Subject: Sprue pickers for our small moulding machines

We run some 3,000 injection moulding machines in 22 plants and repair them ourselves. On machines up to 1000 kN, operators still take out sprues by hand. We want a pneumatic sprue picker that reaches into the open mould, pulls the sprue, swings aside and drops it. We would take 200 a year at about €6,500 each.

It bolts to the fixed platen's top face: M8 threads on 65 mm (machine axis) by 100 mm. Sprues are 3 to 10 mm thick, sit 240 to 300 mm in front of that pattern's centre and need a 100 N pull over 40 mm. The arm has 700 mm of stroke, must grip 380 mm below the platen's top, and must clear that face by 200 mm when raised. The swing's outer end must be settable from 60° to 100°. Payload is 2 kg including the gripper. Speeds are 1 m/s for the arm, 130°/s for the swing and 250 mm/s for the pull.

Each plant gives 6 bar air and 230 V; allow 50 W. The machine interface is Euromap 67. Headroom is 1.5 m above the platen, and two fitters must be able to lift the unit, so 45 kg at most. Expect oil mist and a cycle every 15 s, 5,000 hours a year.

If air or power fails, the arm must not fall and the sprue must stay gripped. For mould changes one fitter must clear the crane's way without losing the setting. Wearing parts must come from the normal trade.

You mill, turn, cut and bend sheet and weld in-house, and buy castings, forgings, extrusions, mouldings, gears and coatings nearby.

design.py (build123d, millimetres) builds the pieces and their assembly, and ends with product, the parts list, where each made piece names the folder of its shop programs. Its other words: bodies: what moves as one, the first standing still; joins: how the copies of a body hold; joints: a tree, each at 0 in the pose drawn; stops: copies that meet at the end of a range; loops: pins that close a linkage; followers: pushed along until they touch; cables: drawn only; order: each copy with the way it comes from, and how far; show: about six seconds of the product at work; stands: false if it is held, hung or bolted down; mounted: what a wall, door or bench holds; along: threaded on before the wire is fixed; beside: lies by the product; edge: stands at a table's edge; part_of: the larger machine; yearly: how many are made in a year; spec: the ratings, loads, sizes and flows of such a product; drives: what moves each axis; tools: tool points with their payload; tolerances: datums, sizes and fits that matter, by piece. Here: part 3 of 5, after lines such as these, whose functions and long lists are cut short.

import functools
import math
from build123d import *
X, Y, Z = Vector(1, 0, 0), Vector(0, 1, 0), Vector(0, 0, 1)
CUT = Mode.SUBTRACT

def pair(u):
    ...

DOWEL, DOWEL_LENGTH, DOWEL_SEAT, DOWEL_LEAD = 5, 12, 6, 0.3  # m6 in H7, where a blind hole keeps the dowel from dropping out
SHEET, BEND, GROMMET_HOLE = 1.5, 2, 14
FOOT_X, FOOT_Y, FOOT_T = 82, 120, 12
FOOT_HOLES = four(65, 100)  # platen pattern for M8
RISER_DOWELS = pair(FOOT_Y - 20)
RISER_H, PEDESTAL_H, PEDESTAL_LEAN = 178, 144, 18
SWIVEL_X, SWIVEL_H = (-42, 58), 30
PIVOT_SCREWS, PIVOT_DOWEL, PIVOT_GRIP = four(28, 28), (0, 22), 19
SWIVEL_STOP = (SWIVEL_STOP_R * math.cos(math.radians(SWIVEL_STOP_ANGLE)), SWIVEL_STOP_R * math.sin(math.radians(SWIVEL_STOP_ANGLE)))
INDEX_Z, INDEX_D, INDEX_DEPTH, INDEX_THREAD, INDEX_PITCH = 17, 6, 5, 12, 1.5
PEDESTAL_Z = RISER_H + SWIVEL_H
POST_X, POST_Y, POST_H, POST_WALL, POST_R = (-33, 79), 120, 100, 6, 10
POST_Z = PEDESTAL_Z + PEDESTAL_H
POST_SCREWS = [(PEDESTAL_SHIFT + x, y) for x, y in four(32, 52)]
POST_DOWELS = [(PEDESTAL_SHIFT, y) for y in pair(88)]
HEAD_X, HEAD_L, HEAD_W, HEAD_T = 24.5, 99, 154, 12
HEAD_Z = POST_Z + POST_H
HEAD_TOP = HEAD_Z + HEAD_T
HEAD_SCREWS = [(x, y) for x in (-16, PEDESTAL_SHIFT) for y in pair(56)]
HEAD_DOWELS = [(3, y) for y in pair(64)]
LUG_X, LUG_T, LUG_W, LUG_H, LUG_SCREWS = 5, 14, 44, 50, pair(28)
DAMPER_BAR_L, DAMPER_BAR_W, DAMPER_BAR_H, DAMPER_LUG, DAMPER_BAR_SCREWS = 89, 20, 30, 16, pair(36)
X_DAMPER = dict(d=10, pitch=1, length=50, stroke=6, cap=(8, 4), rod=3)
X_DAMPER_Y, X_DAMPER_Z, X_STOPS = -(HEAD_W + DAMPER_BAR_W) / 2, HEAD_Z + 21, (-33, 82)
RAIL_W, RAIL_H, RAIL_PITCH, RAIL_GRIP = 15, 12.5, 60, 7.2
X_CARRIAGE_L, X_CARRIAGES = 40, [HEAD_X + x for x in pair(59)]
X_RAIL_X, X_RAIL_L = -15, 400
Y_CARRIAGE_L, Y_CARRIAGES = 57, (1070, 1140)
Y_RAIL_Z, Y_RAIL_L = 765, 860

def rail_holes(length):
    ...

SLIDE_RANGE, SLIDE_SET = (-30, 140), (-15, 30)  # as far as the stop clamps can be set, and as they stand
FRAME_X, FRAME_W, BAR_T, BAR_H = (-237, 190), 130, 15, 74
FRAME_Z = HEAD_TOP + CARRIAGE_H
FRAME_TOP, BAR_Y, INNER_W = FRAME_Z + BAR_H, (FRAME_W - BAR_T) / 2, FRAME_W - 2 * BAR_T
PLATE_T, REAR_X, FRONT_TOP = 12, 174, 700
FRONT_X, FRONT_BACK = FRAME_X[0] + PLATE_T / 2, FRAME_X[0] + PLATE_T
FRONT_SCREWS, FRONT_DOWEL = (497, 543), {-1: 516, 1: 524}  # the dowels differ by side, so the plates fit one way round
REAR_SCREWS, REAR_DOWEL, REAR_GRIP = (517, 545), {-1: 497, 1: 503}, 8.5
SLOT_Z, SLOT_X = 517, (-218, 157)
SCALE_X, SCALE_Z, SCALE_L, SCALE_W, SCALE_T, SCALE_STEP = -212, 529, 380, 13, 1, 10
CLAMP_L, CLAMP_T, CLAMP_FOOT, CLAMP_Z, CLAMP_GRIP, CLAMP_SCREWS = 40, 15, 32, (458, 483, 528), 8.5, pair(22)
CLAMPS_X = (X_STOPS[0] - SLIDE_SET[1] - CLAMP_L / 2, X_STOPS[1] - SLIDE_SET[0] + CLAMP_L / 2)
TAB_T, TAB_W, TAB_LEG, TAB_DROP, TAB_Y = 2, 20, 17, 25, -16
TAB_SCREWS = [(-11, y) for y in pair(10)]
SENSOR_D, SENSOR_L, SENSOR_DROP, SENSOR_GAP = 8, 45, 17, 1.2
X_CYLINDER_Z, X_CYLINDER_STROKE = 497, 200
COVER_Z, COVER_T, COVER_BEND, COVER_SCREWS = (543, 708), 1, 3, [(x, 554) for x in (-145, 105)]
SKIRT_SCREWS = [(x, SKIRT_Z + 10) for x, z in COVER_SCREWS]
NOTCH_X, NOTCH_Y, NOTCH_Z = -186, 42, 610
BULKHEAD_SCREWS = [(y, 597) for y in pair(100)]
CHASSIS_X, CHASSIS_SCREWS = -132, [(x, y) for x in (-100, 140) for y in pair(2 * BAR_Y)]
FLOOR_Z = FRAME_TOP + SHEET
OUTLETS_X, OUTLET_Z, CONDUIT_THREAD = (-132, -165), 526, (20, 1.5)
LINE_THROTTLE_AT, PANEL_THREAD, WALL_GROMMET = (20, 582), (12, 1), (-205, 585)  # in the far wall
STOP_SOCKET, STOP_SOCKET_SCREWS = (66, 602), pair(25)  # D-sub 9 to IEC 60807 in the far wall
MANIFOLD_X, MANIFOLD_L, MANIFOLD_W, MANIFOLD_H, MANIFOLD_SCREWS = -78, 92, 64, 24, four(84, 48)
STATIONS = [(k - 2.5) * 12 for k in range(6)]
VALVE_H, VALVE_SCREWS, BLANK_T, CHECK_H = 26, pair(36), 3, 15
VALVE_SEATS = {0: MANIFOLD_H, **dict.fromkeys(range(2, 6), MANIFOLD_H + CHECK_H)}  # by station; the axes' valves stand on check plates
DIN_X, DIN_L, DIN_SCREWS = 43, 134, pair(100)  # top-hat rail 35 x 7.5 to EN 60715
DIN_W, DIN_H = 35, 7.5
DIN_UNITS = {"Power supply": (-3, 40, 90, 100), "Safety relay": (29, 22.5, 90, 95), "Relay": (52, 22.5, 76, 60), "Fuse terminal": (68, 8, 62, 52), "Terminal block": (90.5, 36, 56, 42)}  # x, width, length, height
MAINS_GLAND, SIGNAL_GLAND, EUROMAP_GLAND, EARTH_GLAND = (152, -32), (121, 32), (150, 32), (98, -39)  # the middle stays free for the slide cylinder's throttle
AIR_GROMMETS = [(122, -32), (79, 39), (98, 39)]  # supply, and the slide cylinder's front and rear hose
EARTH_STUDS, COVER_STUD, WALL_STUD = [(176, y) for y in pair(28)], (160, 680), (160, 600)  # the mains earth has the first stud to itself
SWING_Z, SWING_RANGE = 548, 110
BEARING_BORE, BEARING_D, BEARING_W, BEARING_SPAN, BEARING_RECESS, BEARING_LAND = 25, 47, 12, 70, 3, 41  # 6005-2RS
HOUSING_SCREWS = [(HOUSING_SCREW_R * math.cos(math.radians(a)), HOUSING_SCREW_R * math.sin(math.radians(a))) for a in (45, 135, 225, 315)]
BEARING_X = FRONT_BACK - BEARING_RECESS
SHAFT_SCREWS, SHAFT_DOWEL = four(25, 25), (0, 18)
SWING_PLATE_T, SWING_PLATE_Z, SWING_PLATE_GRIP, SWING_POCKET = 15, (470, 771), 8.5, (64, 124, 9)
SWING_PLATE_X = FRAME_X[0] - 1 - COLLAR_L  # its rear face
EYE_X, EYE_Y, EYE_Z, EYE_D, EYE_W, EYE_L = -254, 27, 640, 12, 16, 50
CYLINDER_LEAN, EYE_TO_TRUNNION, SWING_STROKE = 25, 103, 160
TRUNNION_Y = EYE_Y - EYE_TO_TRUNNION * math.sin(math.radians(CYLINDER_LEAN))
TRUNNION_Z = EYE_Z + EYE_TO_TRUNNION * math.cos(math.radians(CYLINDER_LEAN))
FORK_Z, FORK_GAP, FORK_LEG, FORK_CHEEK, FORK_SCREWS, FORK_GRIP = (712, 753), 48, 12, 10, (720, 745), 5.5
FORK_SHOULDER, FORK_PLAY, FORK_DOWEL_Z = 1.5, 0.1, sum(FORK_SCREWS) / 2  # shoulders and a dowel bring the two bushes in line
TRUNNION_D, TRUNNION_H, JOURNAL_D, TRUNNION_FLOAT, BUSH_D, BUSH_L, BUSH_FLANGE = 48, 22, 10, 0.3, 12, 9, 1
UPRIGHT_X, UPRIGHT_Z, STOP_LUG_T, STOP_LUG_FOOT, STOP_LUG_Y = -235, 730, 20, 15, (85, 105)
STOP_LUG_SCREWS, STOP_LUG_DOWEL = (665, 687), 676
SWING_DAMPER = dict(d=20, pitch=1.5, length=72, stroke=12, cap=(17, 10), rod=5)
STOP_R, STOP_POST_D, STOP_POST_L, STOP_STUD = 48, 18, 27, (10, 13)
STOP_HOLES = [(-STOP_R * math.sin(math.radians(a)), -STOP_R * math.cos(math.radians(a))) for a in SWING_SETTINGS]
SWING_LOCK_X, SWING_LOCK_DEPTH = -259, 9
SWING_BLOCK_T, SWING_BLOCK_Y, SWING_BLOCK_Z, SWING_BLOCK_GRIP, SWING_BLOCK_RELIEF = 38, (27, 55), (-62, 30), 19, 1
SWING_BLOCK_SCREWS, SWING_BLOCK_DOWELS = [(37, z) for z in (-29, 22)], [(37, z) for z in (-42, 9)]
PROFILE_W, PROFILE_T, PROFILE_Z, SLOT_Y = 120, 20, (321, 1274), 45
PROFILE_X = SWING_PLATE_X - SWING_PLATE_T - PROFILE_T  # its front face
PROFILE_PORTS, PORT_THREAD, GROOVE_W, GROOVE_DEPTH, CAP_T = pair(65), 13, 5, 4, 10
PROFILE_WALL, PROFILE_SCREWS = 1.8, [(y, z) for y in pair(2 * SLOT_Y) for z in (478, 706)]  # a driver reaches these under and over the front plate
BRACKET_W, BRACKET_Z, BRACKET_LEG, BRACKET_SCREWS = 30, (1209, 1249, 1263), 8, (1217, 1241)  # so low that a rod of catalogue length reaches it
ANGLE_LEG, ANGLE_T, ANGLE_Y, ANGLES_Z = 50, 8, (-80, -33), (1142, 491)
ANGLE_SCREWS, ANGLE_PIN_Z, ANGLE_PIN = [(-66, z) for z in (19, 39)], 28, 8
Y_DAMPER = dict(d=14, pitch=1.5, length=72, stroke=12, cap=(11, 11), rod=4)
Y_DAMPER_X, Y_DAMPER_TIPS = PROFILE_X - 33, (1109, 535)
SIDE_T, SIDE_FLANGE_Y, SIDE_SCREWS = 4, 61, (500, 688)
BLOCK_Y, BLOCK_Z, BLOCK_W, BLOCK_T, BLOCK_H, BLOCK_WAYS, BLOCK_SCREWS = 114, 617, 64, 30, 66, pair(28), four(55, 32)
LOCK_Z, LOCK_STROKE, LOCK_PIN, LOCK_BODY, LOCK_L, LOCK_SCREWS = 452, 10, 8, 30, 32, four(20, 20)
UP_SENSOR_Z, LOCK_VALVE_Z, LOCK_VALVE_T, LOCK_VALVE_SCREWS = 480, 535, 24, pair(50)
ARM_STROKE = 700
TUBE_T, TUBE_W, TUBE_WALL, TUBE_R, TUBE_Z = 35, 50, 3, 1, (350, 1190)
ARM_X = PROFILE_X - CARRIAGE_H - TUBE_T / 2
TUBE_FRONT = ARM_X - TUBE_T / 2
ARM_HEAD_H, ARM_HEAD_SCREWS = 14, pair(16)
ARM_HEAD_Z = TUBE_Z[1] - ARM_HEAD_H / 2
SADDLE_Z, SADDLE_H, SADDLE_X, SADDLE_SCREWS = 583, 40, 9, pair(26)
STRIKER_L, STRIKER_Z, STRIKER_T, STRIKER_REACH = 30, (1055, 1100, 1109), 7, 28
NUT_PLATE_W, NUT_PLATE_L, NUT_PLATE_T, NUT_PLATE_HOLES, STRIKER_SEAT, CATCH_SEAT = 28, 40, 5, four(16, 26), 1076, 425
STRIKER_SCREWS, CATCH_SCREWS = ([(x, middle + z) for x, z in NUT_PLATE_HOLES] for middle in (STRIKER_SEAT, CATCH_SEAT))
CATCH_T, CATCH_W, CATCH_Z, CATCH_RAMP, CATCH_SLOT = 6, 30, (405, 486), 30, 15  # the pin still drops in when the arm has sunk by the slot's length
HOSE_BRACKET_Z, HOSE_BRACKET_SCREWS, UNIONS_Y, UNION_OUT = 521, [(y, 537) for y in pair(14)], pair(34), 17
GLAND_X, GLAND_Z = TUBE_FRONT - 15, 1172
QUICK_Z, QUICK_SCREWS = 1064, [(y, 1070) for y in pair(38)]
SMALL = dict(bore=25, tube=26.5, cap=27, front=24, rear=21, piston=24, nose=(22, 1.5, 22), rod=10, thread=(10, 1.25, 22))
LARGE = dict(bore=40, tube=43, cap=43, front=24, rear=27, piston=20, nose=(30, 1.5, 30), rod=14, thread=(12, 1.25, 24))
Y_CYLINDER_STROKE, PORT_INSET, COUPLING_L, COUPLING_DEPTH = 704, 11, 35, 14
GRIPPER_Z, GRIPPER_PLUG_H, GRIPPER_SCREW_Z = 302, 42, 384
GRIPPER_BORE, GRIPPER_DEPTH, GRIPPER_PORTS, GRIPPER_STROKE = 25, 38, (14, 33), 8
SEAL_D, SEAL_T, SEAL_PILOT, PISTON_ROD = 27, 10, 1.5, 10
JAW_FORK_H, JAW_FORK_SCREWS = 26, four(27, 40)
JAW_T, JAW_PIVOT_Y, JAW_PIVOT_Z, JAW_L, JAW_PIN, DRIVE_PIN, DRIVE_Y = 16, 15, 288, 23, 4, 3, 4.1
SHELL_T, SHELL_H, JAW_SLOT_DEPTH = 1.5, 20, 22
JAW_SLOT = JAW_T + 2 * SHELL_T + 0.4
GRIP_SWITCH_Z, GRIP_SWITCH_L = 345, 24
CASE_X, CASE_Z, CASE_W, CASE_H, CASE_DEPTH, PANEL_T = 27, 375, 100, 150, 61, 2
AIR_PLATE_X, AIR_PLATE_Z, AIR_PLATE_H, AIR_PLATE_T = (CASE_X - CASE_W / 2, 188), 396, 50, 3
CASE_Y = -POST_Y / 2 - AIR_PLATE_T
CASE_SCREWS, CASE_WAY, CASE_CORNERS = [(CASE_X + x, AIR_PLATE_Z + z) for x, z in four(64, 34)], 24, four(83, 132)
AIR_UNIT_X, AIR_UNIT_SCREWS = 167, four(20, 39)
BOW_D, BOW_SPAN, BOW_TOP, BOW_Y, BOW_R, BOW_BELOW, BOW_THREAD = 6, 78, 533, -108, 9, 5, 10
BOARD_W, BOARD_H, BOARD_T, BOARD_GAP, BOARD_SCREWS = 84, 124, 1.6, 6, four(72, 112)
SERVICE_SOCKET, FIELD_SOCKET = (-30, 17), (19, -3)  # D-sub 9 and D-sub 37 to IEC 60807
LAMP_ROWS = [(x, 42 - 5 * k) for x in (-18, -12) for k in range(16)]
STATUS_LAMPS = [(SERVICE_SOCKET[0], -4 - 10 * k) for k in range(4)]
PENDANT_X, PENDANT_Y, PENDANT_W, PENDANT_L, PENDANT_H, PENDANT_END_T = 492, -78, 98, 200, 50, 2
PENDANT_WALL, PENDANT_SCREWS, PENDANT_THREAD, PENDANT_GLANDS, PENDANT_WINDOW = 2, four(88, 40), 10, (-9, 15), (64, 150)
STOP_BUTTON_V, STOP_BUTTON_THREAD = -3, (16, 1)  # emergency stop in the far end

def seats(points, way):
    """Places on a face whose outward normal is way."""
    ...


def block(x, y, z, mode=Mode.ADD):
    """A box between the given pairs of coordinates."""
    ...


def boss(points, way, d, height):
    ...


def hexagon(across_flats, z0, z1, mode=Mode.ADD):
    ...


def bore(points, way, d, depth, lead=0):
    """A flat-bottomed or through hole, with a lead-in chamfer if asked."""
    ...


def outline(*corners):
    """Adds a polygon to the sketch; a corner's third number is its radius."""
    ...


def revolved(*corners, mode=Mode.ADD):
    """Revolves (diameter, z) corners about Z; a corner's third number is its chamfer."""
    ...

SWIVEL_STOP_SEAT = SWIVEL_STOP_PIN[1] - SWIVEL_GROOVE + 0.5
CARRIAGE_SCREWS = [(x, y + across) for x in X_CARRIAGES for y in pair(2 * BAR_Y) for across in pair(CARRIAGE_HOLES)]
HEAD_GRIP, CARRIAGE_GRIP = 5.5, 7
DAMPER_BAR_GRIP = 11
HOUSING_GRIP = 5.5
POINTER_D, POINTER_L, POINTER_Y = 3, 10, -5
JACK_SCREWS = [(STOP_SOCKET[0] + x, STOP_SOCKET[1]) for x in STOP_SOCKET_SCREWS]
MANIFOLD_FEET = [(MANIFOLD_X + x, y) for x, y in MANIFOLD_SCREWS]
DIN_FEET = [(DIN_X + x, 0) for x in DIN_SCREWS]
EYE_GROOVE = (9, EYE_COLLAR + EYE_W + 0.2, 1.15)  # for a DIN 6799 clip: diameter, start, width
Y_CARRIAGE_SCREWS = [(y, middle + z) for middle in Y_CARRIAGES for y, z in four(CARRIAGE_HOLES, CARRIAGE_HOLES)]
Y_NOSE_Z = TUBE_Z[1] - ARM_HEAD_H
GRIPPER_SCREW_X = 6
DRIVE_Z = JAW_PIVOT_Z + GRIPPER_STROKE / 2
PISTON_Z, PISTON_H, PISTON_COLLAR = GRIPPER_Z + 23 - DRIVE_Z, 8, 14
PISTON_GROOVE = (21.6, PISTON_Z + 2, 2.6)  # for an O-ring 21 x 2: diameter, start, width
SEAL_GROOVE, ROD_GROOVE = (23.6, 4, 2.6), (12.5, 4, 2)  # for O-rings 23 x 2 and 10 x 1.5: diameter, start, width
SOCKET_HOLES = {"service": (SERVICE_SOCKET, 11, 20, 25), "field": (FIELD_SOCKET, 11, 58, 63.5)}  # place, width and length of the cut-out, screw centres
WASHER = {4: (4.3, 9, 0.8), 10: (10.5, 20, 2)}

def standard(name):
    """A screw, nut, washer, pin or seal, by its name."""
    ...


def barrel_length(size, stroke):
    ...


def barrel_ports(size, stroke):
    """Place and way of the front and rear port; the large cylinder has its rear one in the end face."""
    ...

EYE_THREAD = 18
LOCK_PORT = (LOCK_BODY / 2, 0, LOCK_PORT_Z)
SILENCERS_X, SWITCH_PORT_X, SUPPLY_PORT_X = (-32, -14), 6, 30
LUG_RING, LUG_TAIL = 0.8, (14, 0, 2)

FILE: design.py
def din_unit(name):
    """A module that snaps on the rail, with a row of screw terminals at each end; z = 0 is the rail's face."""
    x, width, length, height = DIN_UNITS[name]
    edge, count = DIN_W / 2 + 0.05, max(int(width // 6), 1)
    with BuildPart() as unit:
        block(pair(width), pair(length), (0, 0.65 * height))
        block(pair(width), pair(length - 26), (0, height))
        with BuildSketch(Plane.YZ):
            for side in (-1, 1):
                outline(*[(side * u, v) for u, v in ((edge, 0), (edge, -1.05), (edge - 0.6, -1.05), (edge + 0.4, -4), (edge + 2, -4), (edge + 2, 0))])
        extrude(amount=width / 2, both=True)
        bore([((k - (count - 1) / 2) * 5.5, y, 0.65 * height) for k in range(count) for y in pair(length - 13)], Z, 3.5, 5)
    return unit.part


SPACER_L = CASE_DEPTH - SHEET


def make_panel_spacer():
    with BuildPart() as post:
        hexagon(5.5, 0, SPACER_L)
        bore([(0, 0, 0)], -Z, 3, 11)
        bore([(0, 0, SPACER_L)], Z, 3, 11)
    return post.part


def socket(kind):
    """An upright D-sub socket on the board, long along y."""
    place, width, length, centres = SOCKET_HOLES[kind]
    with BuildPart() as sub:
        block(pair(10), pair(centres - 6), (0, BOARD_GAP - 1))
        block(pair(12.5), pair(centres + 6), (BOARD_GAP - 1, BOARD_GAP - 0.1))
        with BuildSketch(Plane.XY.offset(BOARD_GAP - 0.1)):
            half = centres / 2 - 4
            outline((-4, -half, 2), (4, 1.4 - half, 2), (4, half - 1.4, 2), (-4, half, 2))
        extrude(amount=6)
        posts = [(0, y, BOARD_GAP - 0.1) for y in pair(centres)]
        boss(posts, Z, 5, 6)
        bore([(0, y, BOARD_GAP + 5.9) for y in pair(centres)], Z, 2.6, 5)
        count = round((centres - 11) / 2.77)
        bore([(x, (k - (n - 1) / 2) * 2.77, BOARD_GAP + 5.9) for x, n in ((-1.42, count), (1.42, count - 1)) for k in range(n)], Z, 1.2, 4)
    return sub.part


def make_stop_socket():
    """A D-sub socket behind the far wall, long along x; z = 0 is its flange's face."""
    with BuildPart() as sub:
        block(pair(31), pair(12.5), (-1, 0))
        block(pair(19), pair(10), (-10, 0))
        boss([(x, 0, 0) for x in STOP_SOCKET_SCREWS], -Z, 5.5, 6)
        bore([(x, 0, 0) for x in STOP_SOCKET_SCREWS], Z, 3, 6)
        with BuildSketch():
            outline((-8.5, 4, 2), (-7.1, -4, 2), (7.1, -4, 2), (8.5, 4, 2))
        extrude(amount=6)
        bore([((k - (n - 1) / 2) * 2.77, y, 6) for y, n in ((1.42, 5), (-1.42, 4)) for k in range(n)], Z, 1.2, 4)
    return sub.part


def make_jack_screw():
    with BuildPart() as screw:
        hexagon(5, 0, 5)
        boss([(0, 0, 0)], -Z, 3, 6)
        bore([(0, 0, 5)], Z, 2.6, 4)
    return screw.part


STOP_BUTTON_L = 28


def make_stop_button():
    """z = 0 is the face that it sits on."""
    thread = STOP_BUTTON_THREAD[0]
    with BuildPart() as button:
        revolved((0, -STOP_BUTTON_L), (15, -STOP_BUTTON_L), (15, -10), (thread, -10), (thread, 0), (22, 0), (22, 5, 1), (14, 5), (14, 10), (29, 10, 1), (29, 20, 3), (0, 20))
    return button.part


def make_lamp_bar():
    """Light guides from the board's lamps to the panel; z = 0 is the panel's inner face."""
    (x0, y1), (x1, y0) = LAMP_ROWS[0], LAMP_ROWS[-1]
    with BuildPart() as bar:
        block((x0 - 2, x1 + 2), (y0 - 2, y1 + 2), (-1, 0))
        boss([(x, y, -4) for x, y in LAMP_ROWS], Z, 2, 4.5 + PANEL_T)
    return bar.part


def make_status_lens():
    with BuildPart() as lens:
        revolved((0, -6), (4, -6, 0.3), (4, 0), (6, 0), (6, 1, 0.7), (0, 1))
    return lens.part


def make_keypad():
    """Display, keys and their electronics; z = 0 is the top of the pendant."""
    with BuildPart() as pad:
        with BuildSketch():
            RectangleRounded(PENDANT_W - 14, PENDANT_L - 14, 4)
        extrude(amount=1)
        block(pair(PENDANT_WINDOW[0] - 6), pair(PENDANT_WINDOW[1] - 6), (-14, 0))
        block(pair(66), (44, 76), (1, 2))
        block(pair(60), (48, 72), (1.2, 2), CUT)
        with BuildSketch(Plane.XY.offset(1)):
            with Locations(*[(x, 14) for x in (-24, 0, 24)]):
                RectangleRounded(18, 20, 2)
            with Locations(*[(x, -22) for x in pair(26)], *[(x, y) for x in (-26, -13, 0, 13, 26) for y in (-46, -70)]):
                RectangleRounded(9, 14, 2)
        extrude(amount=0.8)
    return pad.part


MAINS_PLUG_D, MAINS_PLUG_L, EUROMAP_H = 37, 55, 38


def make_mains_plug():
    """CEE 7/7; the pins point to +z."""
    with BuildPart() as plug:
        revolved((0, 0), (MAINS_PLUG_D, 0, 1.5), (MAINS_PLUG_D, -20), (30, -32), (14, -44), (11, -MAINS_PLUG_L), (0, -MAINS_PLUG_L))
        boss([(x, 0, 0) for x in pair(19)], Z, 4.8, 19)
    return plug.part


def make_euromap_plug():
    """The hood of the 50-pole plug, lying on its side; the cable leaves toward +x."""
    with BuildPart() as hood:
        with BuildSketch():
            outline((-41, 35, 3), (-41, -15, 12), (15, -35, 10), (41, -10, 10), (41, 35, 3))
        extrude(amount=EUROMAP_H)
        block(pair(72), (35, 45), (5, EUROMAP_H - 5))
        boss([(30, -8, EUROMAP_H / 2)], X, 28, 32)
        boss([(x, 26, EUROMAP_H) for x in pair(46)], Z, 6, 4)  # latch pegs
    return hood.part


def make_pendant_plug():
    with BuildPart() as hood:
        with BuildSketch():
            outline((0, -16, 1), (22, -16, 4), (44, -6, 2), (44, 6, 2), (22, 16, 4), (0, 16, 1))
        extrude(amount=15)
        block((-6, 0), pair(17), (3.5, 11.5))
        boss([(0, y, 7.5) for y in pair(25)], -X, 3, 5)
    return hood.part


def make_sensor_plug():
    with BuildPart() as plug:
        with BuildSketch():
            RectangleRounded(17, 14, 2)
        extrude(amount=12, both=True)
        bore([(0, 0, 12)], Z, 3.4, 24)
    return plug.part


# Where the copies sit

def frame(origin, x, z):
    return Plane(origin=tuple(origin), x_dir=x, z_dir=z).location


def both_sides(points):
    """Seats on the near and the far face, from the points of the far one."""
    return seats([(x, -y, z) for x, y, z in points], -Y) + seats(points, Y)


def along_arm(origin, way):
    return frame(origin, Z, way)


LEAN = Vector(0, math.sin(math.radians(CYLINDER_LEAN)), -math.cos(math.radians(CYLINDER_LEAN)))  # from the trunnion to the eye
EYE, TRUNNION = Vector(EYE_X, EYE_Y, EYE_Z), Vector(EYE_X, TRUNNION_Y, TRUNNION_Z)
SWING_BARREL = frame(TRUNNION - LEAN * (TRUNNION_H / 2), X, LEAN) * Rot(0, 0, -65)
SWING_LENGTH = barrel_length(LARGE, SWING_STROKE)
SWING_AXIS = Axis((0, 0, SWING_Z), X)
SWING_TRAVEL = (Vector(Vertex(*TRUNNION).rotate(SWING_AXIS, SWING_RANGE)) - EYE).length - EYE_TO_TRUNNION
SWING_ROD_OUT = EYE_TO_TRUNNION + TRUNNION_H / 2 - EYE_L + EYE_THREAD - (SWING_STROKE - SWING_TRAVEL) / 2  # the dampers stop the swing before the piston reaches either cap
X_BARREL, X_ROD_OUT = frame((LUG_X + LUG_T / 2, 0, X_CYLINDER_Z), Z, -X), 50
Y_BARREL, Y_ROD_TIP = frame((ARM_X, 0, Y_NOSE_Z), -X, Z), BRACKET_Z[1] - COUPLING_L + COUPLING_DEPTH
Y_ROD_OUT = Y_ROD_TIP - Y_NOSE_Z - (Y_CYLINDER_STROKE - ARM_STROKE) / 2
X_PORTS, Y_PORTS = barrel_ports(SMALL, X_CYLINDER_STROKE), barrel_ports(SMALL, Y_CYLINDER_STROKE)
SWING_PORTS = barrel_ports(LARGE, SWING_STROKE)
X_FITTINGS = [X_BARREL * frame(point, hose, way) for (point, way), hose in zip(X_PORTS, (-Y, Z))]
Y_THROTTLES = [Y_BARREL * frame(point, hose, way) for (point, way), hose in zip(Y_PORTS, (-Z, Z))]
SWING_THROTTLES = [SWING_BARREL * frame(point, hose, way) for (point, way), hose in zip(SWING_PORTS, (-Z, X + Y))]
on_wall = lambda point, out=0: frame((point[0], FRAME_W / 2 + out, point[1]), X, Y)
LINE_THROTTLE = on_wall(LINE_THROTTLE_AT)  # no hand reaches the slide cylinder's front port, so this knob stands outside the far wall
GRIPPER_ELBOWS = [frame((TUBE_FRONT, 0, GRIPPER_Z + z), hose, -X) for z, hose in zip(GRIPPER_PORTS, (Y, -Y))]
LOCK = frame((ARM_X, SIDE_FLANGE_Y, LOCK_Z), -Z, Y)  # its port points down, out of the way of the arm's conduit
LOCK_VALVE = along_arm((ARM_X, SIDE_FLANGE_Y, LOCK_VALVE_Z), Y)
SWING_LOCK = frame((SWING_LOCK_X, SWING_BLOCK_Y[1], SWING_Z), Z, Y)
LOCK_ELBOW, SWING_LOCK_ELBOW = (lock * frame(LOCK_PORT, Z, X) for lock in (LOCK, SWING_LOCK))
UPRIGHT_FACE = Vector(UPRIGHT_X, PROFILE_W / 2 + FORK_LEG + Y_DAMPER["cap"][1], UPRIGHT_Z)
OUT_FACE = Vector(SWING_LOCK_X, STOP_POST_D / 2 + SWING_DAMPER["cap"][1], SWING_Z - STOP_R)
CASE = frame((CASE_X, CASE_Y, CASE_Z), X, -Y)
PANEL = CASE * Pos(0, 0, CASE_DEPTH + PANEL_T)
BOARD = PANEL * Pos(0, 0, -PANEL_T - BOARD_GAP - BOARD_T)
PENDANT = frame((PENDANT_X, PENDANT_Y, PENDANT_H / 2), X, -Y)
PENDANT_ENDS = [PENDANT * Rot(0, turn, 0) * Pos(0, 0, PENDANT_L / 2) for turn in (0, 180)]
STOP_BUTTON = PENDANT_ENDS[1] * Pos(0, STOP_BUTTON_V, PENDANT_END_T)
MANIFOLD = Pos(MANIFOLD_X, 0, FLOOR_Z)
NEAR, TUBE_SIDE, CASE_TOP = -FRAME_W / 2, TUBE_W / 2, CASE_Z + CASE_H / 2
X_SENSOR_TIPS = (CASE_X - CASE_W / 2 - SENSOR_GAP - SLIDE_SET[1], CASE_X + CASE_W / 2 + SENSOR_GAP - SLIDE_SET[0])
X_SENSOR_Y, X_SENSOR_Z = NEAR + TAB_Y, CLAMP_Z[0] - SENSOR_DROP
UP_SENSOR_Y = TUBE_SIDE + CATCH_T + SENSOR_GAP
BLOCK_X = PROFILE_X - SIDE_T - BLOCK_T / 2
OUTLET_GLANDS = [frame((x, FRAME_W / 2, OUTLET_Z), Z, Y) for x in OUTLETS_X]
BLOCK_GLANDS = [place for way in (-Z, Z) for place in seats([(BLOCK_X, BLOCK_Y + y, BLOCK_Z + way.Z * BLOCK_H / 2) for y in BLOCK_WAYS], way)]
ARM_GLAND = frame((GLAND_X, TUBE_SIDE + TAB_T, GLAND_Z), Z, Y)
JAWS = [Pos(ARM_X, 0, JAW_PIVOT_Z) * Rot(0, 0, turn) * Pos(0, JAW_PIVOT_Y, 0) for turn in (0, 180)]
X_DAMPER_FACES = (X_STOPS[0] + X_DAMPER["cap"][1], X_STOPS[1] - X_DAMPER["cap"][1])
Y_DAMPER_FACES = (Y_DAMPER_TIPS[0] + Y_DAMPER["cap"][1], Y_DAMPER_TIPS[1] - Y_DAMPER["cap"][1] - Y_DAMPER["stroke"])
DEPTH_SET = STRIKER_Z[1] - Y_DAMPER_TIPS[1] + Y_DAMPER["stroke"]  # the arm's stroke as the depth stop stands
MAINS_PLUG = frame((24, -205, MAINS_PLUG_D / 2), X, -Y) * Rot(0, -15, 0)

EUROMAP_PLUG, PENDANT_PLUGS = Pos(318, 280, 0) * Rot(0, 0, -10), [Pos(335, -345, 0) * Rot(0, 0, 12), Pos(286, -268, 0) * Rot(0, 0, 50)]
SENSOR_PLUG = Pos(TUBE_FRONT - 17, 30, 396)
EARTH_POINTS = [*[(frame((x, y, FLOOR_Z), Y * math.copysign(1, y), Z), SHEET) for x, y in EARTH_STUDS],  # the sheet's inner face, and its thickness
                *[(frame((x, FRAME_W / 2 + out, z), -X, -Y), COVER_T) for (x, z), out in ((WALL_STUD, 0), (COVER_STUD, COVER_T))]]


def on(place, points, way=Z):
    return [place * seat for seat in seats(points, way)]


def dowels(points, way):
    """Dowels whose middles lie at the points."""
    return seats([Vector(p) - way * (DOWEL_LENGTH / 2) for p in points], way)


def damper_stop(body, z):
    """An angle with its jaw, clamped to the profile's edge."""
    angle = Pos(PROFILE_X, 0, z)
    return [(body, "Damper angle", [angle]), (body, "Edge jaw", [angle]), (body, "Angle screw", on(angle, [(-ANGLE_T, *p) for p in ANGLE_SCREWS], -X)),
            (body, "Angle pin", on(angle, [(-ANGLE_T, -SLOT_Y, ANGLE_PIN_Z)], X)), (body, "Arm damper nut", [Pos(Y_DAMPER_X, -SLOT_Y, z + ANGLE_T)])]


def slide_stop(body, k, way):
    """A stop clamp with its switch, which looks that way."""
    middle = CLAMPS_X[k]
    return [(body, "Slot nut", [frame((middle + x, NEAR, SLOT_Z), X, -Y) for x in CLAMP_SCREWS]), (body, "Stop clamp", [Pos(middle, NEAR, SLOT_Z)]),
            (body, "Clamp screw", seats([(middle + x, NEAR - CLAMP_GRIP, SLOT_Z) for x in CLAMP_SCREWS], -Y)), (body, "Pointer", seats([(middle, NEAR + POINTER_Y, CLAMP_Z[2] - POINTER_L / 2)], Z)),
            (body, "Sensor tab", [Pos(middle, X_SENSOR_Y, CLAMP_Z[0])]), (body, "Tab screw", seats([(middle + x, X_SENSOR_Y + y, CLAMP_Z[0] - TAB_T) for x, y in TAB_SCREWS], -Z)),
            (body, "Proximity switch", [frame((X_SENSOR_TIPS[k], X_SENSOR_Y, X_SENSOR_Z), Y, way)]),
            (body, "Switch nut", [frame((middle + side.X * TAB_T / 2, X_SENSOR_Y, X_SENSOR_Z), Y, side) for side in (-X, X)])]


def on_station(k, points=((0, 0),), up=0):
    """Places over the face that a station's valve sits on."""
    return [MANIFOLD * Pos(STATIONS[k] + x, y, VALVE_SEATS[k] + up) for x, y in points]


SWIVEL_SCREWS = {f"swivel screw {k}": (x, y, PEDESTAL_Z + FOOT_T) for k, (x, y) in enumerate(FOOT_HOLES, 1)}

PLACES = [  # body, piece, places
    ("base", "Riser", [Pos()]),
    ("base", "Riser dowel", dowels([(0, y, RISER_H - 0.5) for y in RISER_DOWELS], Z)),
    ("base", "Swivel block", [Pos(0, 0, RISER_H)]),
    ("base", "Riser screw", seats([(x, y, RISER_H - FOOT_T) for x, y in FOOT_HOLES], -Z)),
    ("base", "Index bolt", seats([(SWIVEL_X[1], 0, RISER_H + INDEX_Z)], X)),
    ("index pin", "Index pin", seats([(SWIVEL_X[1], 0, RISER_H + INDEX_Z)], X)),
    *[(body, "Swivel screw", [Pos(*at)]) for body, at in SWIVEL_SCREWS.items()],
    ("base", "Pendant case", [PENDANT]),
    ("base", "Pendant front", PENDANT_ENDS[:1]),
    ("base", "Pendant back", PENDANT_ENDS[1:]),
    ("base", "Pendant screw", [seat for end in PENDANT_ENDS for seat in on(end, [(u, v, PENDANT_END_T) for u, v in PENDANT_SCREWS])]),
    ("base", "Pendant gland", on(PENDANT_ENDS[0], [(u, -3, PENDANT_END_T) for u in PENDANT_GLANDS])),
    ("base", "Gland nut M12", on(PENDANT_ENDS[0], [(u, -3, 0) for u in PENDANT_GLANDS], -Z)),
    ("base", "Keypad", [Pos(PENDANT_X, PENDANT_Y, PENDANT_H)]),
    ("base", "Stop button", [STOP_BUTTON]),
    ("base", "Button nut", on(STOP_BUTTON, [(0, 0, -PENDANT_END_T)], -Z)),
    ("base", "Pendant plug", PENDANT_PLUGS),
    ("base", "Mains plug", [MAINS_PLUG]),
    ("base", "Euromap plug", [EUROMAP_PLUG]),

    ("pedestal", "Pedestal", [Pos(0, 0, PEDESTAL_Z)]),
    ("pedestal", "Swivel pivot", [Pos(0, 0, PEDESTAL_Z)]),
    ("pedestal", "Pivot dowel", dowels([(*PIVOT_DOWEL, PEDESTAL_Z + 0.5)], Z)),
    ("pedestal", "Swivel stop pin", seats([(*SWIVEL_STOP, PEDESTAL_Z + SWIVEL_STOP_SEAT)], -Z)),
    ("pedestal", "Pivot screw", seats([(x, y, PEDESTAL_Z - PIVOT_GRIP) for x, y in PIVOT_SCREWS], -Z)),
    ("pedestal", "Slide post", [Pos(0, 0, POST_Z)]),
    ("pedestal", "Post dowel", dowels([(x, y, POST_Z) for x, y in POST_DOWELS], Z)),
    ("pedestal", "Post screw", seats([(x, y, POST_Z + POST_WALL) for x, y in POST_SCREWS], Z)),
    ("pedestal", "Post cap", [frame((POST_X[0], 0, POST_Z + POST_H / 2), -Y, -X)]),
    ("pedestal", "Cable cap", [frame((POST_X[1], 0, POST_Z + POST_H / 2), Y, X)]),
    ("pedestal", "Slide plate", [Pos(0, 0, HEAD_Z)]),
    ("pedestal", "Head dowel", dowels([(x, y, HEAD_Z) for x, y in HEAD_DOWELS], Z)),
    ("pedestal", "Head screw", seats([(x, y, HEAD_Z + HEAD_GRIP) for x, y in HEAD_SCREWS], Z)),
    ("pedestal", "Cylinder lug", [Pos(LUG_X, 0, HEAD_TOP)]),
    ("pedestal", "Lug dowel", dowels([(LUG_X, 0, HEAD_TOP + 0.5)], Z)),
    ("pedestal", "Lug screw", seats([(LUG_X, y, HEAD_TOP - HEAD_GRIP) for y in LUG_SCREWS], -Z)),
    ("pedestal", "Damper bar", [Pos(HEAD_X, X_DAMPER_Y, HEAD_Z)]),
    ("pedestal", "Damper bar dowel", dowels([(HEAD_X, -HEAD_W / 2 - 0.5, HEAD_Z + HEAD_T / 2)], Y)),
    ("pedestal", "Damper bar screw", seats([(HEAD_X + x, -HEAD_W / 2 - DAMPER_BAR_GRIP, HEAD_Z + HEAD_T / 2) for x in DAMPER_BAR_SCREWS], -Y)),
    ("pedestal", "Slide damper", [frame((x, X_DAMPER_Y, X_DAMPER_Z), Y, way) for x, way in zip(X_DAMPER_FACES, (-X, X))]),
    ("pedestal", "Slide damper nut", [frame((HEAD_X + x, X_DAMPER_Y, X_DAMPER_Z), Y, way) for x, way in zip(pair(DAMPER_BAR_L), (-X, X))]),
    ("front plunger", "Slide plunger", seats([(X_DAMPER_FACES[0] - X_DAMPER["stroke"], X_DAMPER_Y, X_DAMPER_Z)], -X)),
    ("rear plunger", "Slide plunger", seats([(X_DAMPER_FACES[1] + X_DAMPER["stroke"], X_DAMPER_Y, X_DAMPER_Z)], X)),
    ("pedestal", "Slide carriage", [frame((x, y, FRAME_Z), X, -Z) for x in X_CARRIAGES for y in pair(2 * BAR_Y)]),
    ("pedestal", "Slide carriage screw", seats([(x, y, HEAD_TOP - CARRIAGE_GRIP) for x, y in CARRIAGE_SCREWS], -Z)),
    ("pedestal", "Slide cylinder", [X_BARREL]),
    ("pedestal", "Nose nut", [frame((LUG_X - LUG_T / 2, 0, X_CYLINDER_Z), Y, -X)]),
    ("pedestal", "Port elbow", X_FITTINGS[:1]),
    ("pedestal", "Throttle", X_FITTINGS[1:]),
    ("pedestal", "Air plate", [Pos(0, -POST_Y / 2, AIR_PLATE_Z)]),
    ("pedestal", "Air unit", [Pos(AIR_UNIT_X, -POST_Y / 2, AIR_PLATE_Z)]),
    ("pedestal", "Air unit screw", seats([(AIR_UNIT_X + x, CASE_Y, AIR_PLATE_Z + z) for x, z in AIR_UNIT_SCREWS], -Y)),
    ("pedestal", "Control case", [CASE]),
    ("pedestal", "Case stud", on(CASE, [(u, v, 0) for u, v in CASE_CORNERS])),
    ("pedestal", "Case screw", seats([(x, CASE_Y - SHEET, z) for x, z in CASE_SCREWS], -Y)),
    ("pedestal", "Case grommet", seats([(CASE_X, CASE_Y - SHEET, AIR_PLATE_Z)], -Y)),
    ("pedestal", "Case foot", seats([(CASE_X + x, BOW_Y, CASE_Z - CASE_H / 2) for x in pair(62)], Z)),
    ("pedestal", "Bow", [Pos(CASE_X, BOW_Y, CASE_TOP)]),
    ("pedestal", "Bow nut", [seat for z, way in ((CASE_TOP, Z), (CASE_TOP - SHEET, -Z)) for seat in seats([(CASE_X + x, BOW_Y, z) for x in pair(BOW_SPAN)], way)]),
    ("pedestal", "Panel spacer", on(CASE, [(u, v, SHEET) for u, v in CASE_CORNERS])),
    ("pedestal", "Control panel", [PANEL]),
    ("pedestal", "Panel screw", on(PANEL, [(u, v, 0) for u, v in CASE_CORNERS])),
    ("pedestal", "Board standoff", on(PANEL, [(u, v, 0) for u, v in BOARD_SCREWS], -Z)),
    ("pedestal", "Lamp bar", [PANEL * Pos(0, 0, -PANEL_T)]),
    ("pedestal", "Status lens", on(PANEL, [(u, v, 0) for u, v in STATUS_LAMPS])),
    ("pedestal", "Control board", [BOARD]),
    ("pedestal", "Board screw", on(BOARD, [(u, v, 0) for u, v in BOARD_SCREWS], -Z)),
    ("pedestal", "Service socket", [BOARD * Pos(*SERVICE_SOCKET, BOARD_T)]),
    ("pedestal", "Field socket", [BOARD * Pos(*FIELD_SOCKET, BOARD_T)]),

    ("slide", "Near bar", [Pos(0, -BAR_Y, FRAME_Z)]),
    ("slide", "Far bar", [Pos(0, BAR_Y, FRAME_Z)]),
    ("slide", "Front plate", [Pos(FRONT_BACK, 0, SWING_Z)]),
    ("slide", "Rear plate", [Pos(REAR_X, 0, FRAME_Z)]),
    ("slide", "Frame dowel", dowels([(x, side * (INNER_W + 1) / 2, z[side]) for side in (-1, 1) for x, z in ((FRONT_X, FRONT_DOWEL), (REAR_X, REAR_DOWEL))], Y)),
    ("slide", "Frame screw", both_sides([(FRONT_X, FRAME_W / 2, z) for z in FRONT_SCREWS] + [(REAR_X, FRAME_W / 2, REAR_SCREWS[1])])),
    ("slide", "Sunk frame screw", both_sides([(REAR_X, INNER_W / 2 + REAR_GRIP, REAR_SCREWS[0])])),
    ("slide", "Slide rail", [frame((X_RAIL_X, y, FRAME_Z), X, -Z) for y in pair(2 * BAR_Y)]),
    ("slide", "Rail screw", seats([(X_RAIL_X + x, y, FRAME_Z - RAIL_GRIP) for y in pair(2 * BAR_Y) for x in rail_holes(X_RAIL_L)], -Z)),
    ("slide", "Scale", [frame((SCALE_X, NEAR, SCALE_Z), X, -Y)]),
    *slide_stop("front clamp", 0, X),
    *slide_stop("rear clamp", 1, -X),
    ("slide", "Slide rod", seats([(FRONT_BACK + COUPLING_L - COUPLING_DEPTH, 0, X_CYLINDER_Z)], -X)),
    ("slide", "Coupling", seats([(FRONT_BACK, 0, X_CYLINDER_Z)], X)),
    ("slide", "Rod nut", [frame((x, 0, X_CYLINDER_Z), Y, way) for x, way in ((FRONT_BACK + COUPLING_L, X), (FRAME_X[0], -X))]),
    ("slide", "Bearing housing", [frame((FRONT_BACK, 0, SWING_Z), Y, X)]),
    ("slide", "Housing screw", seats([(FRONT_BACK - HOUSING_GRIP, y, SWING_Z + z) for y, z in HOUSING_SCREWS], -X)),
    ("slide", "Bearing outer ring", seats([(BEARING_X + x, 0, SWING_Z) for x in (0, BEARING_SPAN)], X)),
    ("slide", "Outer spacer", seats([(BEARING_X + BEARING_W, 0, SWING_Z)], X)),
    ("slide", "Bearing shim", seats([(BEARING_X + BEARING_SPAN + BEARING_W, 0, SWING_Z)], X)),
    ("slide", "Eye pin", seats([(FRAME_X[0], EYE_Y, EYE_Z)], -X)),
    ("slide", "Eye washer", seats([(FRONT_BACK, EYE_Y, EYE_Z)], X)),
    ("slide", "Eye nut", seats([(FRONT_BACK + WASHER[10][2], EYE_Y, EYE_Z)], X)),
    ("slide", "Eye clip", [frame((FRAME_X[0] - EYE_GROOVE[1], EYE_Y, EYE_Z), Z, -X)]),
    ("slide", "Stop lug", [Pos(UPRIGHT_X, FRAME_W / 2, UPRIGHT_Z)]),
    ("slide", "Stop lug dowel", dowels([(FRONT_X, FRAME_W / 2 - 0.5, STOP_LUG_DOWEL)], Y)),
    ("slide", "Stop lug screw", seats([(FRONT_X, FRAME_W / 2 + STOP_LUG_FOOT, z) for z in STOP_LUG_SCREWS], Y)),
    ("slide", "Upright damper", seats([UPRIGHT_FACE], -Y)),
    ("upright plunger", "Upright plunger", seats([UPRIGHT_FACE], -Y)),
    ("slide", "Upright damper nut", [along_arm((UPRIGHT_X, STOP_LUG_Y[1], UPRIGHT_Z), Y)]),
    ("slide", "Swing block", [Pos(FRAME_X[0], 0, SWING_Z)]),
    ("slide", "Swing block dowel", dowels([(FRAME_X[0] + 0.5, y, SWING_Z + z) for y, z in SWING_BLOCK_DOWELS], -X)),
    ("slide", "Swing block screw", seats([(FRAME_X[0] - SWING_BLOCK_GRIP, y, SWING_Z + z) for y, z in SWING_BLOCK_SCREWS], -X)),
    ("slide", "Swing damper", seats([OUT_FACE], -Y)),
    ("swing plunger", "Swing plunger", seats([OUT_FACE - Y * SWING_DAMPER["stroke"]], -Y)),
    ("slide", "Swing damper nut", [along_arm((OUT_FACE.X, SWING_BLOCK_Y[1], OUT_FACE.Z), Y)]),
    ("slide", "Conduit gland", OUTLET_GLANDS),
    ("slide", "Line throttle", [LINE_THROTTLE]),
    ("slide", "Line throttle nut", [on_wall(LINE_THROTTLE_AT, COVER_T)]),
    ("slide", "Stop socket", [on_wall(STOP_SOCKET)]),
    ("slide", "Jack screw", [on_wall(at, COVER_T) for at in JACK_SCREWS]),
    ("slide", "Wall grommet", [on_wall(WALL_GROMMET, COVER_T)]),
    ("slide", "Bulkhead", [Pos(FRONT_BACK, 0, NOTCH_Z)]),
    ("slide", "Bulkhead screw", seats([(FRONT_BACK + SHEET, y, z) for y, z in BULKHEAD_SCREWS], X)),
    ("slide", "Chassis", [Pos(0, 0, FRAME_TOP)]),
    ("slide", "Chassis screw", seats([(x, y, FLOOR_Z) for x, y in CHASSIS_SCREWS], Z)),
    ("slide", "Clinch nut", seats([(x, y, FRAME_TOP) for x, y in MANIFOLD_FEET + DIN_FEET], -Z)),
    ("slide", "Earth stud", [face * Pos(0, 0, -sheet) for face, sheet in EARTH_POINTS]),
    *[("slide", piece, [face * Pos(0, 0, z) for face, _ in EARTH_POINTS]) for piece, z in (("Earth lug", 0), ("Earth washer", LUG_RING), ("Earth nut", LUG_RING + WASHER[4][2]))],
    ("slide", "Cable gland", seats([(x, y, FRAME_TOP) for x, y in (MAINS_GLAND, SIGNAL_GLAND)], -Z)),
    ("slide", "Gland nut M16", seats([(x, y, FLOOR_Z) for x, y in (MAINS_GLAND, SIGNAL_GLAND)], Z)),
    ("slide", "Euromap gland", seats([(*EUROMAP_GLAND, FRAME_TOP)], -Z)),
    ("slide", "Gland nut M20", [Pos(*EUROMAP_GLAND, FLOOR_Z)]),
    ("slide", "Earth gland", seats([(*EARTH_GLAND, FRAME_TOP)], -Z)),
    ("slide", "Gland nut M12", [Pos(*EARTH_GLAND, FLOOR_Z)]),
    ("slide", "Air grommet", [Pos(x, y, FLOOR_Z) for x, y in AIR_GROMMETS]),
    ("slide", "Manifold", [MANIFOLD]),
    ("slide", "Manifold screw", seats([(x, y, FLOOR_Z + MANIFOLD_H) for x, y in MANIFOLD_FEET], Z)),
    *[("slide", "Check plate", on_station(k, up=-CHECK_H)) for k in range(2, 6)],
    *[("slide", "Valve" if k > 2 else "Spring valve", on_station(k)) for k in VALVE_SEATS],
    *[("slide", "Stack screw" if k else "Valve screw", on_station(k, [(0, y) for y in VALVE_SCREWS], VALVE_H)) for k in VALVE_SEATS],
    ("slide", "Supply plate", [MANIFOLD * Pos(STATIONS[1], 0, MANIFOLD_H)]),
    ("slide", "Blanking screw", on(MANIFOLD, [(STATIONS[1], y, MANIFOLD_H + BLANK_T) for y in VALVE_SCREWS])),
    ("slide", "Silencer", on(MANIFOLD, [(x, -MANIFOLD_W / 2, MANIFOLD_H / 2) for x in SILENCERS_X], -Y)),
    ("slide", "Pressure switch", on(MANIFOLD, [(SWITCH_PORT_X, -MANIFOLD_W / 2, MANIFOLD_H / 2)], -Y)),
    ("slide", "DIN rail", [Pos(DIN_X, 0, FLOOR_Z)]),
    ("slide", "DIN screw", seats([(x, y, FLOOR_Z + 1) for x, y in DIN_FEET], Z)),
    *[("slide", name, [Pos(size[0], 0, FLOOR_Z + DIN_H)]) for name, size in DIN_UNITS.items()],
    ("slide", "Far wall", [Pos(0, FRAME_W / 2, COVER_Z[0])]),
    ("slide", "Wall nut", seats([(x, FRAME_W / 2, z) for x, z in SKIRT_SCREWS], -Y)),
    ("slide", "Skirt screw", seats([(x, FRAME_W / 2 + 2 * COVER_T, z) for x, z in SKIRT_SCREWS], Y)),
    ("slide", "Cover", [Pos(0, 0, COVER_Z[1])]),
    ("slide", "Cover screw", both_sides([(x, FRAME_W / 2 + COVER_T, z) for x, z in COVER_SCREWS])),

    ("swing", "Swing shaft", [frame((SWING_PLATE_X, 0, SWING_Z), Y, X)]),
    ("swing", "Bearing inner ring", seats([(BEARING_X + x, 0, SWING_Z) for x in (0, BEARING_SPAN)], X)),
    ("swing", "Inner spacer", seats([(BEARING_X + BEARING_W, 0, SWING_Z)], X)),
    ("swing", "Shaft nut", seats([(BEARING_X + BEARING_SPAN + BEARING_W, 0, SWING_Z)], X)),
    ("swing", "Swing plate", [Pos(SWING_PLATE_X, 0, SWING_Z)]),
    ("swing", "Shaft dowel", dowels([(SWING_PLATE_X + 0.5, SHAFT_DOWEL[0], SWING_Z + SHAFT_DOWEL[1])], X)),
    ("swing", "Shaft screw", seats([(SWING_PLATE_X - SWING_PLATE_GRIP, y, SWING_Z + z) for y, z in SHAFT_SCREWS], -X)),
    ("swing", "Trunnion fork", [Pos(SWING_PLATE_X, 0, sum(FORK_Z) / 2)]),
    ("swing", "Fork screw", both_sides([(SWING_PLATE_X - SWING_PLATE_T / 2, PROFILE_W / 2 + FORK_GRIP, z) for z in FORK_SCREWS])),
    ("swing", "Fork dowel", seats([(SWING_PLATE_X - SWING_PLATE_T / 2, PROFILE_W / 2 - 6, FORK_DOWEL_Z)], Y)),
    ("swing", "Trunnion bush", [seat for way in (X, -X) for seat in seats([TRUNNION - way * (FORK_GAP / 2)], way)]),
    ("swing", "Stop post", [frame((SWING_PLATE_X, STOP_HOLES[0][0], SWING_Z + STOP_HOLES[0][1]), Y, X)]),
    ("swing", "Arm profile", [Pos(PROFILE_X, 0, PROFILE_Z[0])]),
    ("swing", "Profile nut", [along_arm((PROFILE_X + PROFILE_T, y, z), X) for y, z in PROFILE_SCREWS]),
    ("swing", "Profile screw", seats([(PROFILE_X + PROFILE_T + SWING_PLATE_GRIP, y, z) for y, z in PROFILE_SCREWS], X)),
    ("swing", "End cap", [frame((PROFILE_X + PROFILE_T / 2, 0, z), X, way) for z, way in zip(PROFILE_Z, (-Z, Z))]),
    ("swing", "Cap screw", [seat for z, way in zip(PROFILE_Z, (-Z, Z)) for seat in seats([(PROFILE_X + PROFILE_T / 2, y, z + way.Z * CAP_T) for y in PROFILE_PORTS], way)]),
    ("swing", "Arm rail", [along_arm((PROFILE_X, 0, Y_RAIL_Z), -X)]),
    ("swing", "Rail screw", seats([(PROFILE_X - RAIL_GRIP, 0, Y_RAIL_Z + z) for z in rail_holes(Y_RAIL_L)], -X)),
    ("swing", "Rod bracket", [Pos(PROFILE_X, 0, BRACKET_Z[1])]),
    ("swing", "Bracket bolt", seats([(PROFILE_X - BRACKET_LEG, 0, BRACKET_SCREWS[0])], -X)),
    ("swing", "Bracket nut", seats([(PROFILE_X + PROFILE_T, 0, BRACKET_SCREWS[0])], X)),
    ("swing", "Bracket screw", seats([(PROFILE_X + PROFILE_T, 0, BRACKET_SCREWS[1])], X)),
    ("swing", "Arm rod", [Pos(ARM_X, 0, Y_ROD_TIP)]),
    ("swing", "Coupling", seats([(ARM_X, 0, BRACKET_Z[1])], -Z)),
    ("swing", "Rod nut", [frame((ARM_X, 0, z), Y, way) for z, way in ((BRACKET_Z[1] - COUPLING_L, -Z), (BRACKET_Z[2], Z))]),
    *damper_stop("swing", ANGLES_Z[0]),
    ("swing", "Arm damper", seats([(Y_DAMPER_X, -SLOT_Y, Y_DAMPER_FACES[0])], -Z)),
    ("top plunger", "Arm plunger", seats([(Y_DAMPER_X, -SLOT_Y, Y_DAMPER_FACES[0])], -Z)),
    *damper_stop("depth stop", ANGLES_Z[1]),
    ("depth stop", "Arm damper", [Pos(Y_DAMPER_X, -SLOT_Y, Y_DAMPER_FACES[1])]),
    ("bottom plunger", "Arm plunger", [Pos(Y_DAMPER_X, -SLOT_Y, Y_DAMPER_FACES[1] + Y_DAMPER["stroke"])]),
    ("swing", "Side bracket", [Pos(PROFILE_X, 0, BLOCK_Z)]),
    ("swing", "Side nut", [along_arm((PROFILE_X, SLOT_Y, z), -X) for z in SIDE_SCREWS]),
    ("swing", "Side screw", seats([(PROFILE_X - SIDE_T, SLOT_Y, z) for z in SIDE_SCREWS], -X)),
    ("swing", "Conduit block", [Pos(BLOCK_X, BLOCK_Y, BLOCK_Z)]),
    ("swing", "Block screw", seats([(BLOCK_X - BLOCK_T / 2, BLOCK_Y + y, BLOCK_Z + z) for y, z in BLOCK_SCREWS], -X)),
    ("swing", "Conduit gland", BLOCK_GLANDS),
    ("swing", "Lock guide", [LOCK * Pos(0, 0, -SIDE_T)]),
    ("swing", "Lock cylinder", [LOCK]),
    ("lock pin", "Lock pin", [LOCK]),
    ("lock pin", "Lock tip", [LOCK]),
    ("swing", "Lock screw", on(LOCK, [(x, y, LOCK_L) for x, y in LOCK_SCREWS])),
    ("swing", "Mini elbow", [LOCK_ELBOW]),
    ("swing", "Lock valve", [LOCK_VALVE]),
    ("swing", "Lock valve screw", seats([(ARM_X, SIDE_FLANGE_Y + LOCK_VALVE_T, LOCK_VALVE_Z + z) for z in LOCK_VALVE_SCREWS], Y)),
    ("swing", "Proximity switch", seats([(ARM_X, UP_SENSOR_Y, UP_SENSOR_Z)], -Y)),
    ("swing", "Switch nut", [frame((ARM_X, y, UP_SENSOR_Z), X, way) for y, way in ((SIDE_FLANGE_Y - SIDE_T, -Y), (SIDE_FLANGE_Y, Y))]),
    ("slide", "Lock cylinder", [SWING_LOCK]),
    ("swing pin", "Lock pin", [SWING_LOCK]),
    ("swing pin", "Lock tip", [SWING_LOCK]),
    ("slide", "Lock screw", on(SWING_LOCK, [(x, y, LOCK_L) for x, y in LOCK_SCREWS])),
    ("slide", "Mini elbow", [SWING_LOCK_ELBOW]),

    ("swing cylinder", "Trunnion block", [frame(TRUNNION, LEAN, X)]),
    ("swing cylinder", "Ring nut", [frame(TRUNNION + LEAN * (TRUNNION_H / 2), X, LEAN)]),
    ("swing cylinder", "Swing cylinder", [SWING_BARREL]),
    ("swing cylinder", "Throttle", SWING_THROTTLES),
    ("swing cylinder", "Reed switch", [SWING_BARREL * Pos(0, 0, z) * Rot(0, 0, -40) for z in (-LARGE["front"] - 16, LARGE["rear"] + 24 - SWING_LENGTH)]),
    ("swing rod", "Swing rod", [frame(EYE - LEAN * (EYE_L - EYE_THREAD), X, LEAN)]),
    ("swing rod", "Rod eye", [frame(EYE, X, LEAN)]),
    ("swing rod", "Rod eye nut", [frame(EYE - LEAN * EYE_L, LEAN.cross(X), -LEAN)]),

    ("arm", "Arm tube", [Pos(ARM_X, 0, TUBE_Z[0])]),
    ("arm", "Arm carriage", [along_arm((PROFILE_X, 0, z), -X) for z in Y_CARRIAGES]),
    ("arm", "Arm carriage screw", seats([(ARM_X + TUBE_T / 2 - TUBE_WALL, y, z) for y, z in Y_CARRIAGE_SCREWS], -X)),
    ("arm", "Arm head", [Pos(ARM_X, 0, ARM_HEAD_Z)]),
    ("arm", "Arm head screw", seats([(ARM_X + x, -TUBE_SIDE, ARM_HEAD_Z) for x in ARM_HEAD_SCREWS], -Y)),
    ("arm", "Conduit plate", [Pos(GLAND_X, TUBE_SIDE, GLAND_Z)]),
    ("arm", "Conduit plate screw", seats([(ARM_X + x, TUBE_SIDE + TAB_T, ARM_HEAD_Z) for x in ARM_HEAD_SCREWS], Y)),
    ("arm", "Conduit gland", [ARM_GLAND]),
    ("arm", "Gland nut M20", [along_arm((GLAND_X, TUBE_SIDE, GLAND_Z), -Y)]),
    ("arm", "Arm cylinder", [Y_BARREL]),
    ("arm", "Nose nut", [frame((ARM_X, 0, TUBE_Z[1]), Y, Z)]),
    ("arm", "Throttle", Y_THROTTLES),
    ("arm", "Barrel saddle", [Pos(ARM_X, 0, SADDLE_Z)]),
    ("arm", "Saddle screw", seats([(ARM_X + SADDLE_X, -TUBE_SIDE, SADDLE_Z + z) for z in SADDLE_SCREWS], -Y)),
    ("arm", "Striker", [Pos(ARM_X, -TUBE_SIDE, STRIKER_Z[2])]),
    ("arm", "Striker screw", seats([(ARM_X + x, -TUBE_SIDE - STRIKER_T, z) for x, z in STRIKER_SCREWS], -Y)),
    ("arm", "Lock catch", [frame((ARM_X, TUBE_SIDE, LOCK_Z), -X, Y)]),
    ("arm", "Catch screw", seats([(ARM_X + x, TUBE_SIDE + CATCH_T, z) for x, z in CATCH_SCREWS], Y)),
    ("arm", "Nut plate", [frame((ARM_X, side * (TUBE_SIDE - TUBE_WALL), z), X, Y * -side) for side, z in ((-1, STRIKER_SEAT), (1, CATCH_SEAT))]),
    ("arm", "Nut plate screw", seats([(ARM_X, -TUBE_SIDE, STRIKER_SEAT)], -Y) + seats([(ARM_X, TUBE_SIDE, CATCH_SEAT)], Y)),
    ("arm", "Hose bracket", [Pos(TUBE_FRONT, 0, HOSE_BRACKET_Z)]),
    ("arm", "Hose bracket screw", seats([(TUBE_FRONT - TAB_T, y, z) for y, z in HOSE_BRACKET_SCREWS], -X)),
    ("arm", "Hose grommet", [Pos(TUBE_FRONT - UNION_OUT, 0, HOSE_BRACKET_Z + TAB_T)]),
    ("arm", "Hose union", [Pos(TUBE_FRONT - UNION_OUT, y, HOSE_BRACKET_Z + TAB_T) for y in UNIONS_Y]),
    ("arm", "Union nut", seats([(TUBE_FRONT - UNION_OUT, y, HOSE_BRACKET_Z) for y in UNIONS_Y], -Z)),
    ("arm", "Quick exhaust", [along_arm((TUBE_FRONT, 0, QUICK_Z), -X)]),
    ("arm", "Quick exhaust screw", seats([(TUBE_FRONT - 3, y, z) for y, z in QUICK_SCREWS], -X)),
    ("arm", "Gripper body", [Pos(ARM_X, 0, GRIPPER_Z)]),
    ("arm", "Gripper screw", both_sides([(ARM_X + GRIPPER_SCREW_X, TUBE_SIDE, GRIPPER_SCREW_Z)])),
    ("arm", "Mini elbow", GRIPPER_ELBOWS),

    ("arm", "Sprue switch", [along_arm((ARM_X + TUBE_T / 2, 0, GRIP_SWITCH_Z), X)]),
    ("arm", "Sprue switch screw", seats([(ARM_X + TUBE_T / 2 + 5, 0, GRIP_SWITCH_Z)], X)),
    ("arm", "Sensor plug", [SENSOR_PLUG]),
    ("arm", "Sealing flange", [Pos(ARM_X, 0, GRIPPER_Z - SEAL_PILOT)]),
    ("arm", "Flange seal", [Pos(ARM_X, 0, GRIPPER_Z - SEAL_PILOT + SEAL_GROOVE[1] + SEAL_GROOVE[2] / 2)]),
    ("arm", "Rod seal", [Pos(ARM_X, 0, GRIPPER_Z - SEAL_PILOT + ROD_GROOVE[1] + ROD_GROOVE[2] / 2)]),
    ("arm", "Jaw fork", [Pos(ARM_X, 0, GRIPPER_Z)]),
    ("arm", "Jaw fork screw", seats([(ARM_X + x, y, GRIPPER_Z - JAW_FORK_H) for x, y in JAW_FORK_SCREWS], -Z)),
    ("arm", "Jaw shell", [Pos(ARM_X + x, 0, JAW_PIVOT_Z) for x in pair(JAW_SLOT - SHELL_T - 0.1)]),
    ("arm", "Jaw pivot", seats([(ARM_X - 16, y, JAW_PIVOT_Z) for y in pair(2 * JAW_PIVOT_Y)], X)),
    ("gripper piston", "Gripper piston", [Pos(ARM_X, 0, DRIVE_Z)]),
    ("gripper piston", "Piston seal", [Pos(ARM_X, 0, DRIVE_Z + PISTON_GROOVE[1] + PISTON_GROOVE[2] / 2)]),
    ("gripper piston", "Piston magnet", [Pos(ARM_X, 0, DRIVE_Z + PISTON_Z + PISTON_H - 3)]),
    *[(body, piece, places) for body, jaw in zip(("far jaw", "near jaw"), JAWS)
      for piece, places in (("Jaw", [jaw]), ("Drive pin", on(jaw, [(-JAW_T / 2, DRIVE_Y - JAW_PIVOT_Y, GRIPPER_STROKE / 2)], X)))],
]


def copies(piece, body=None):
    """Name and place of each copy of a piece, or of those on one body."""
    rows = [(owner, place) for owner, name, places in PLACES if name == piece for place in places]
    return {f"{piece}-{k}": place for k, (owner, place) in enumerate(rows, 1) if body in (None, owner)}


def placed(piece, shape=None):
    shape = shape or standard(STANDARD[piece])
    return [place * shape for place in copies(piece).values()]


# Screws that have no lock nut go in with medium threadlocker, and so do the locks' tips, and the stop post at 45 N m; the screws of swivel and clamps, which the setter moves, stay dry.
# Those from M4 up that clamp less than their diameter stretch too little to stay tight, and are ordered with the lock already on the thread.
PRECOATED = ["Post screw", "Head screw", "Lug screw", "Housing screw", "Fork screw", "Side screw", "Arm carriage screw", "Arm head screw", "Gripper screw",
             "Bulkhead screw", "Chassis screw", "Cover screw", "Skirt screw", "DIN screw", "Pendant screw"]
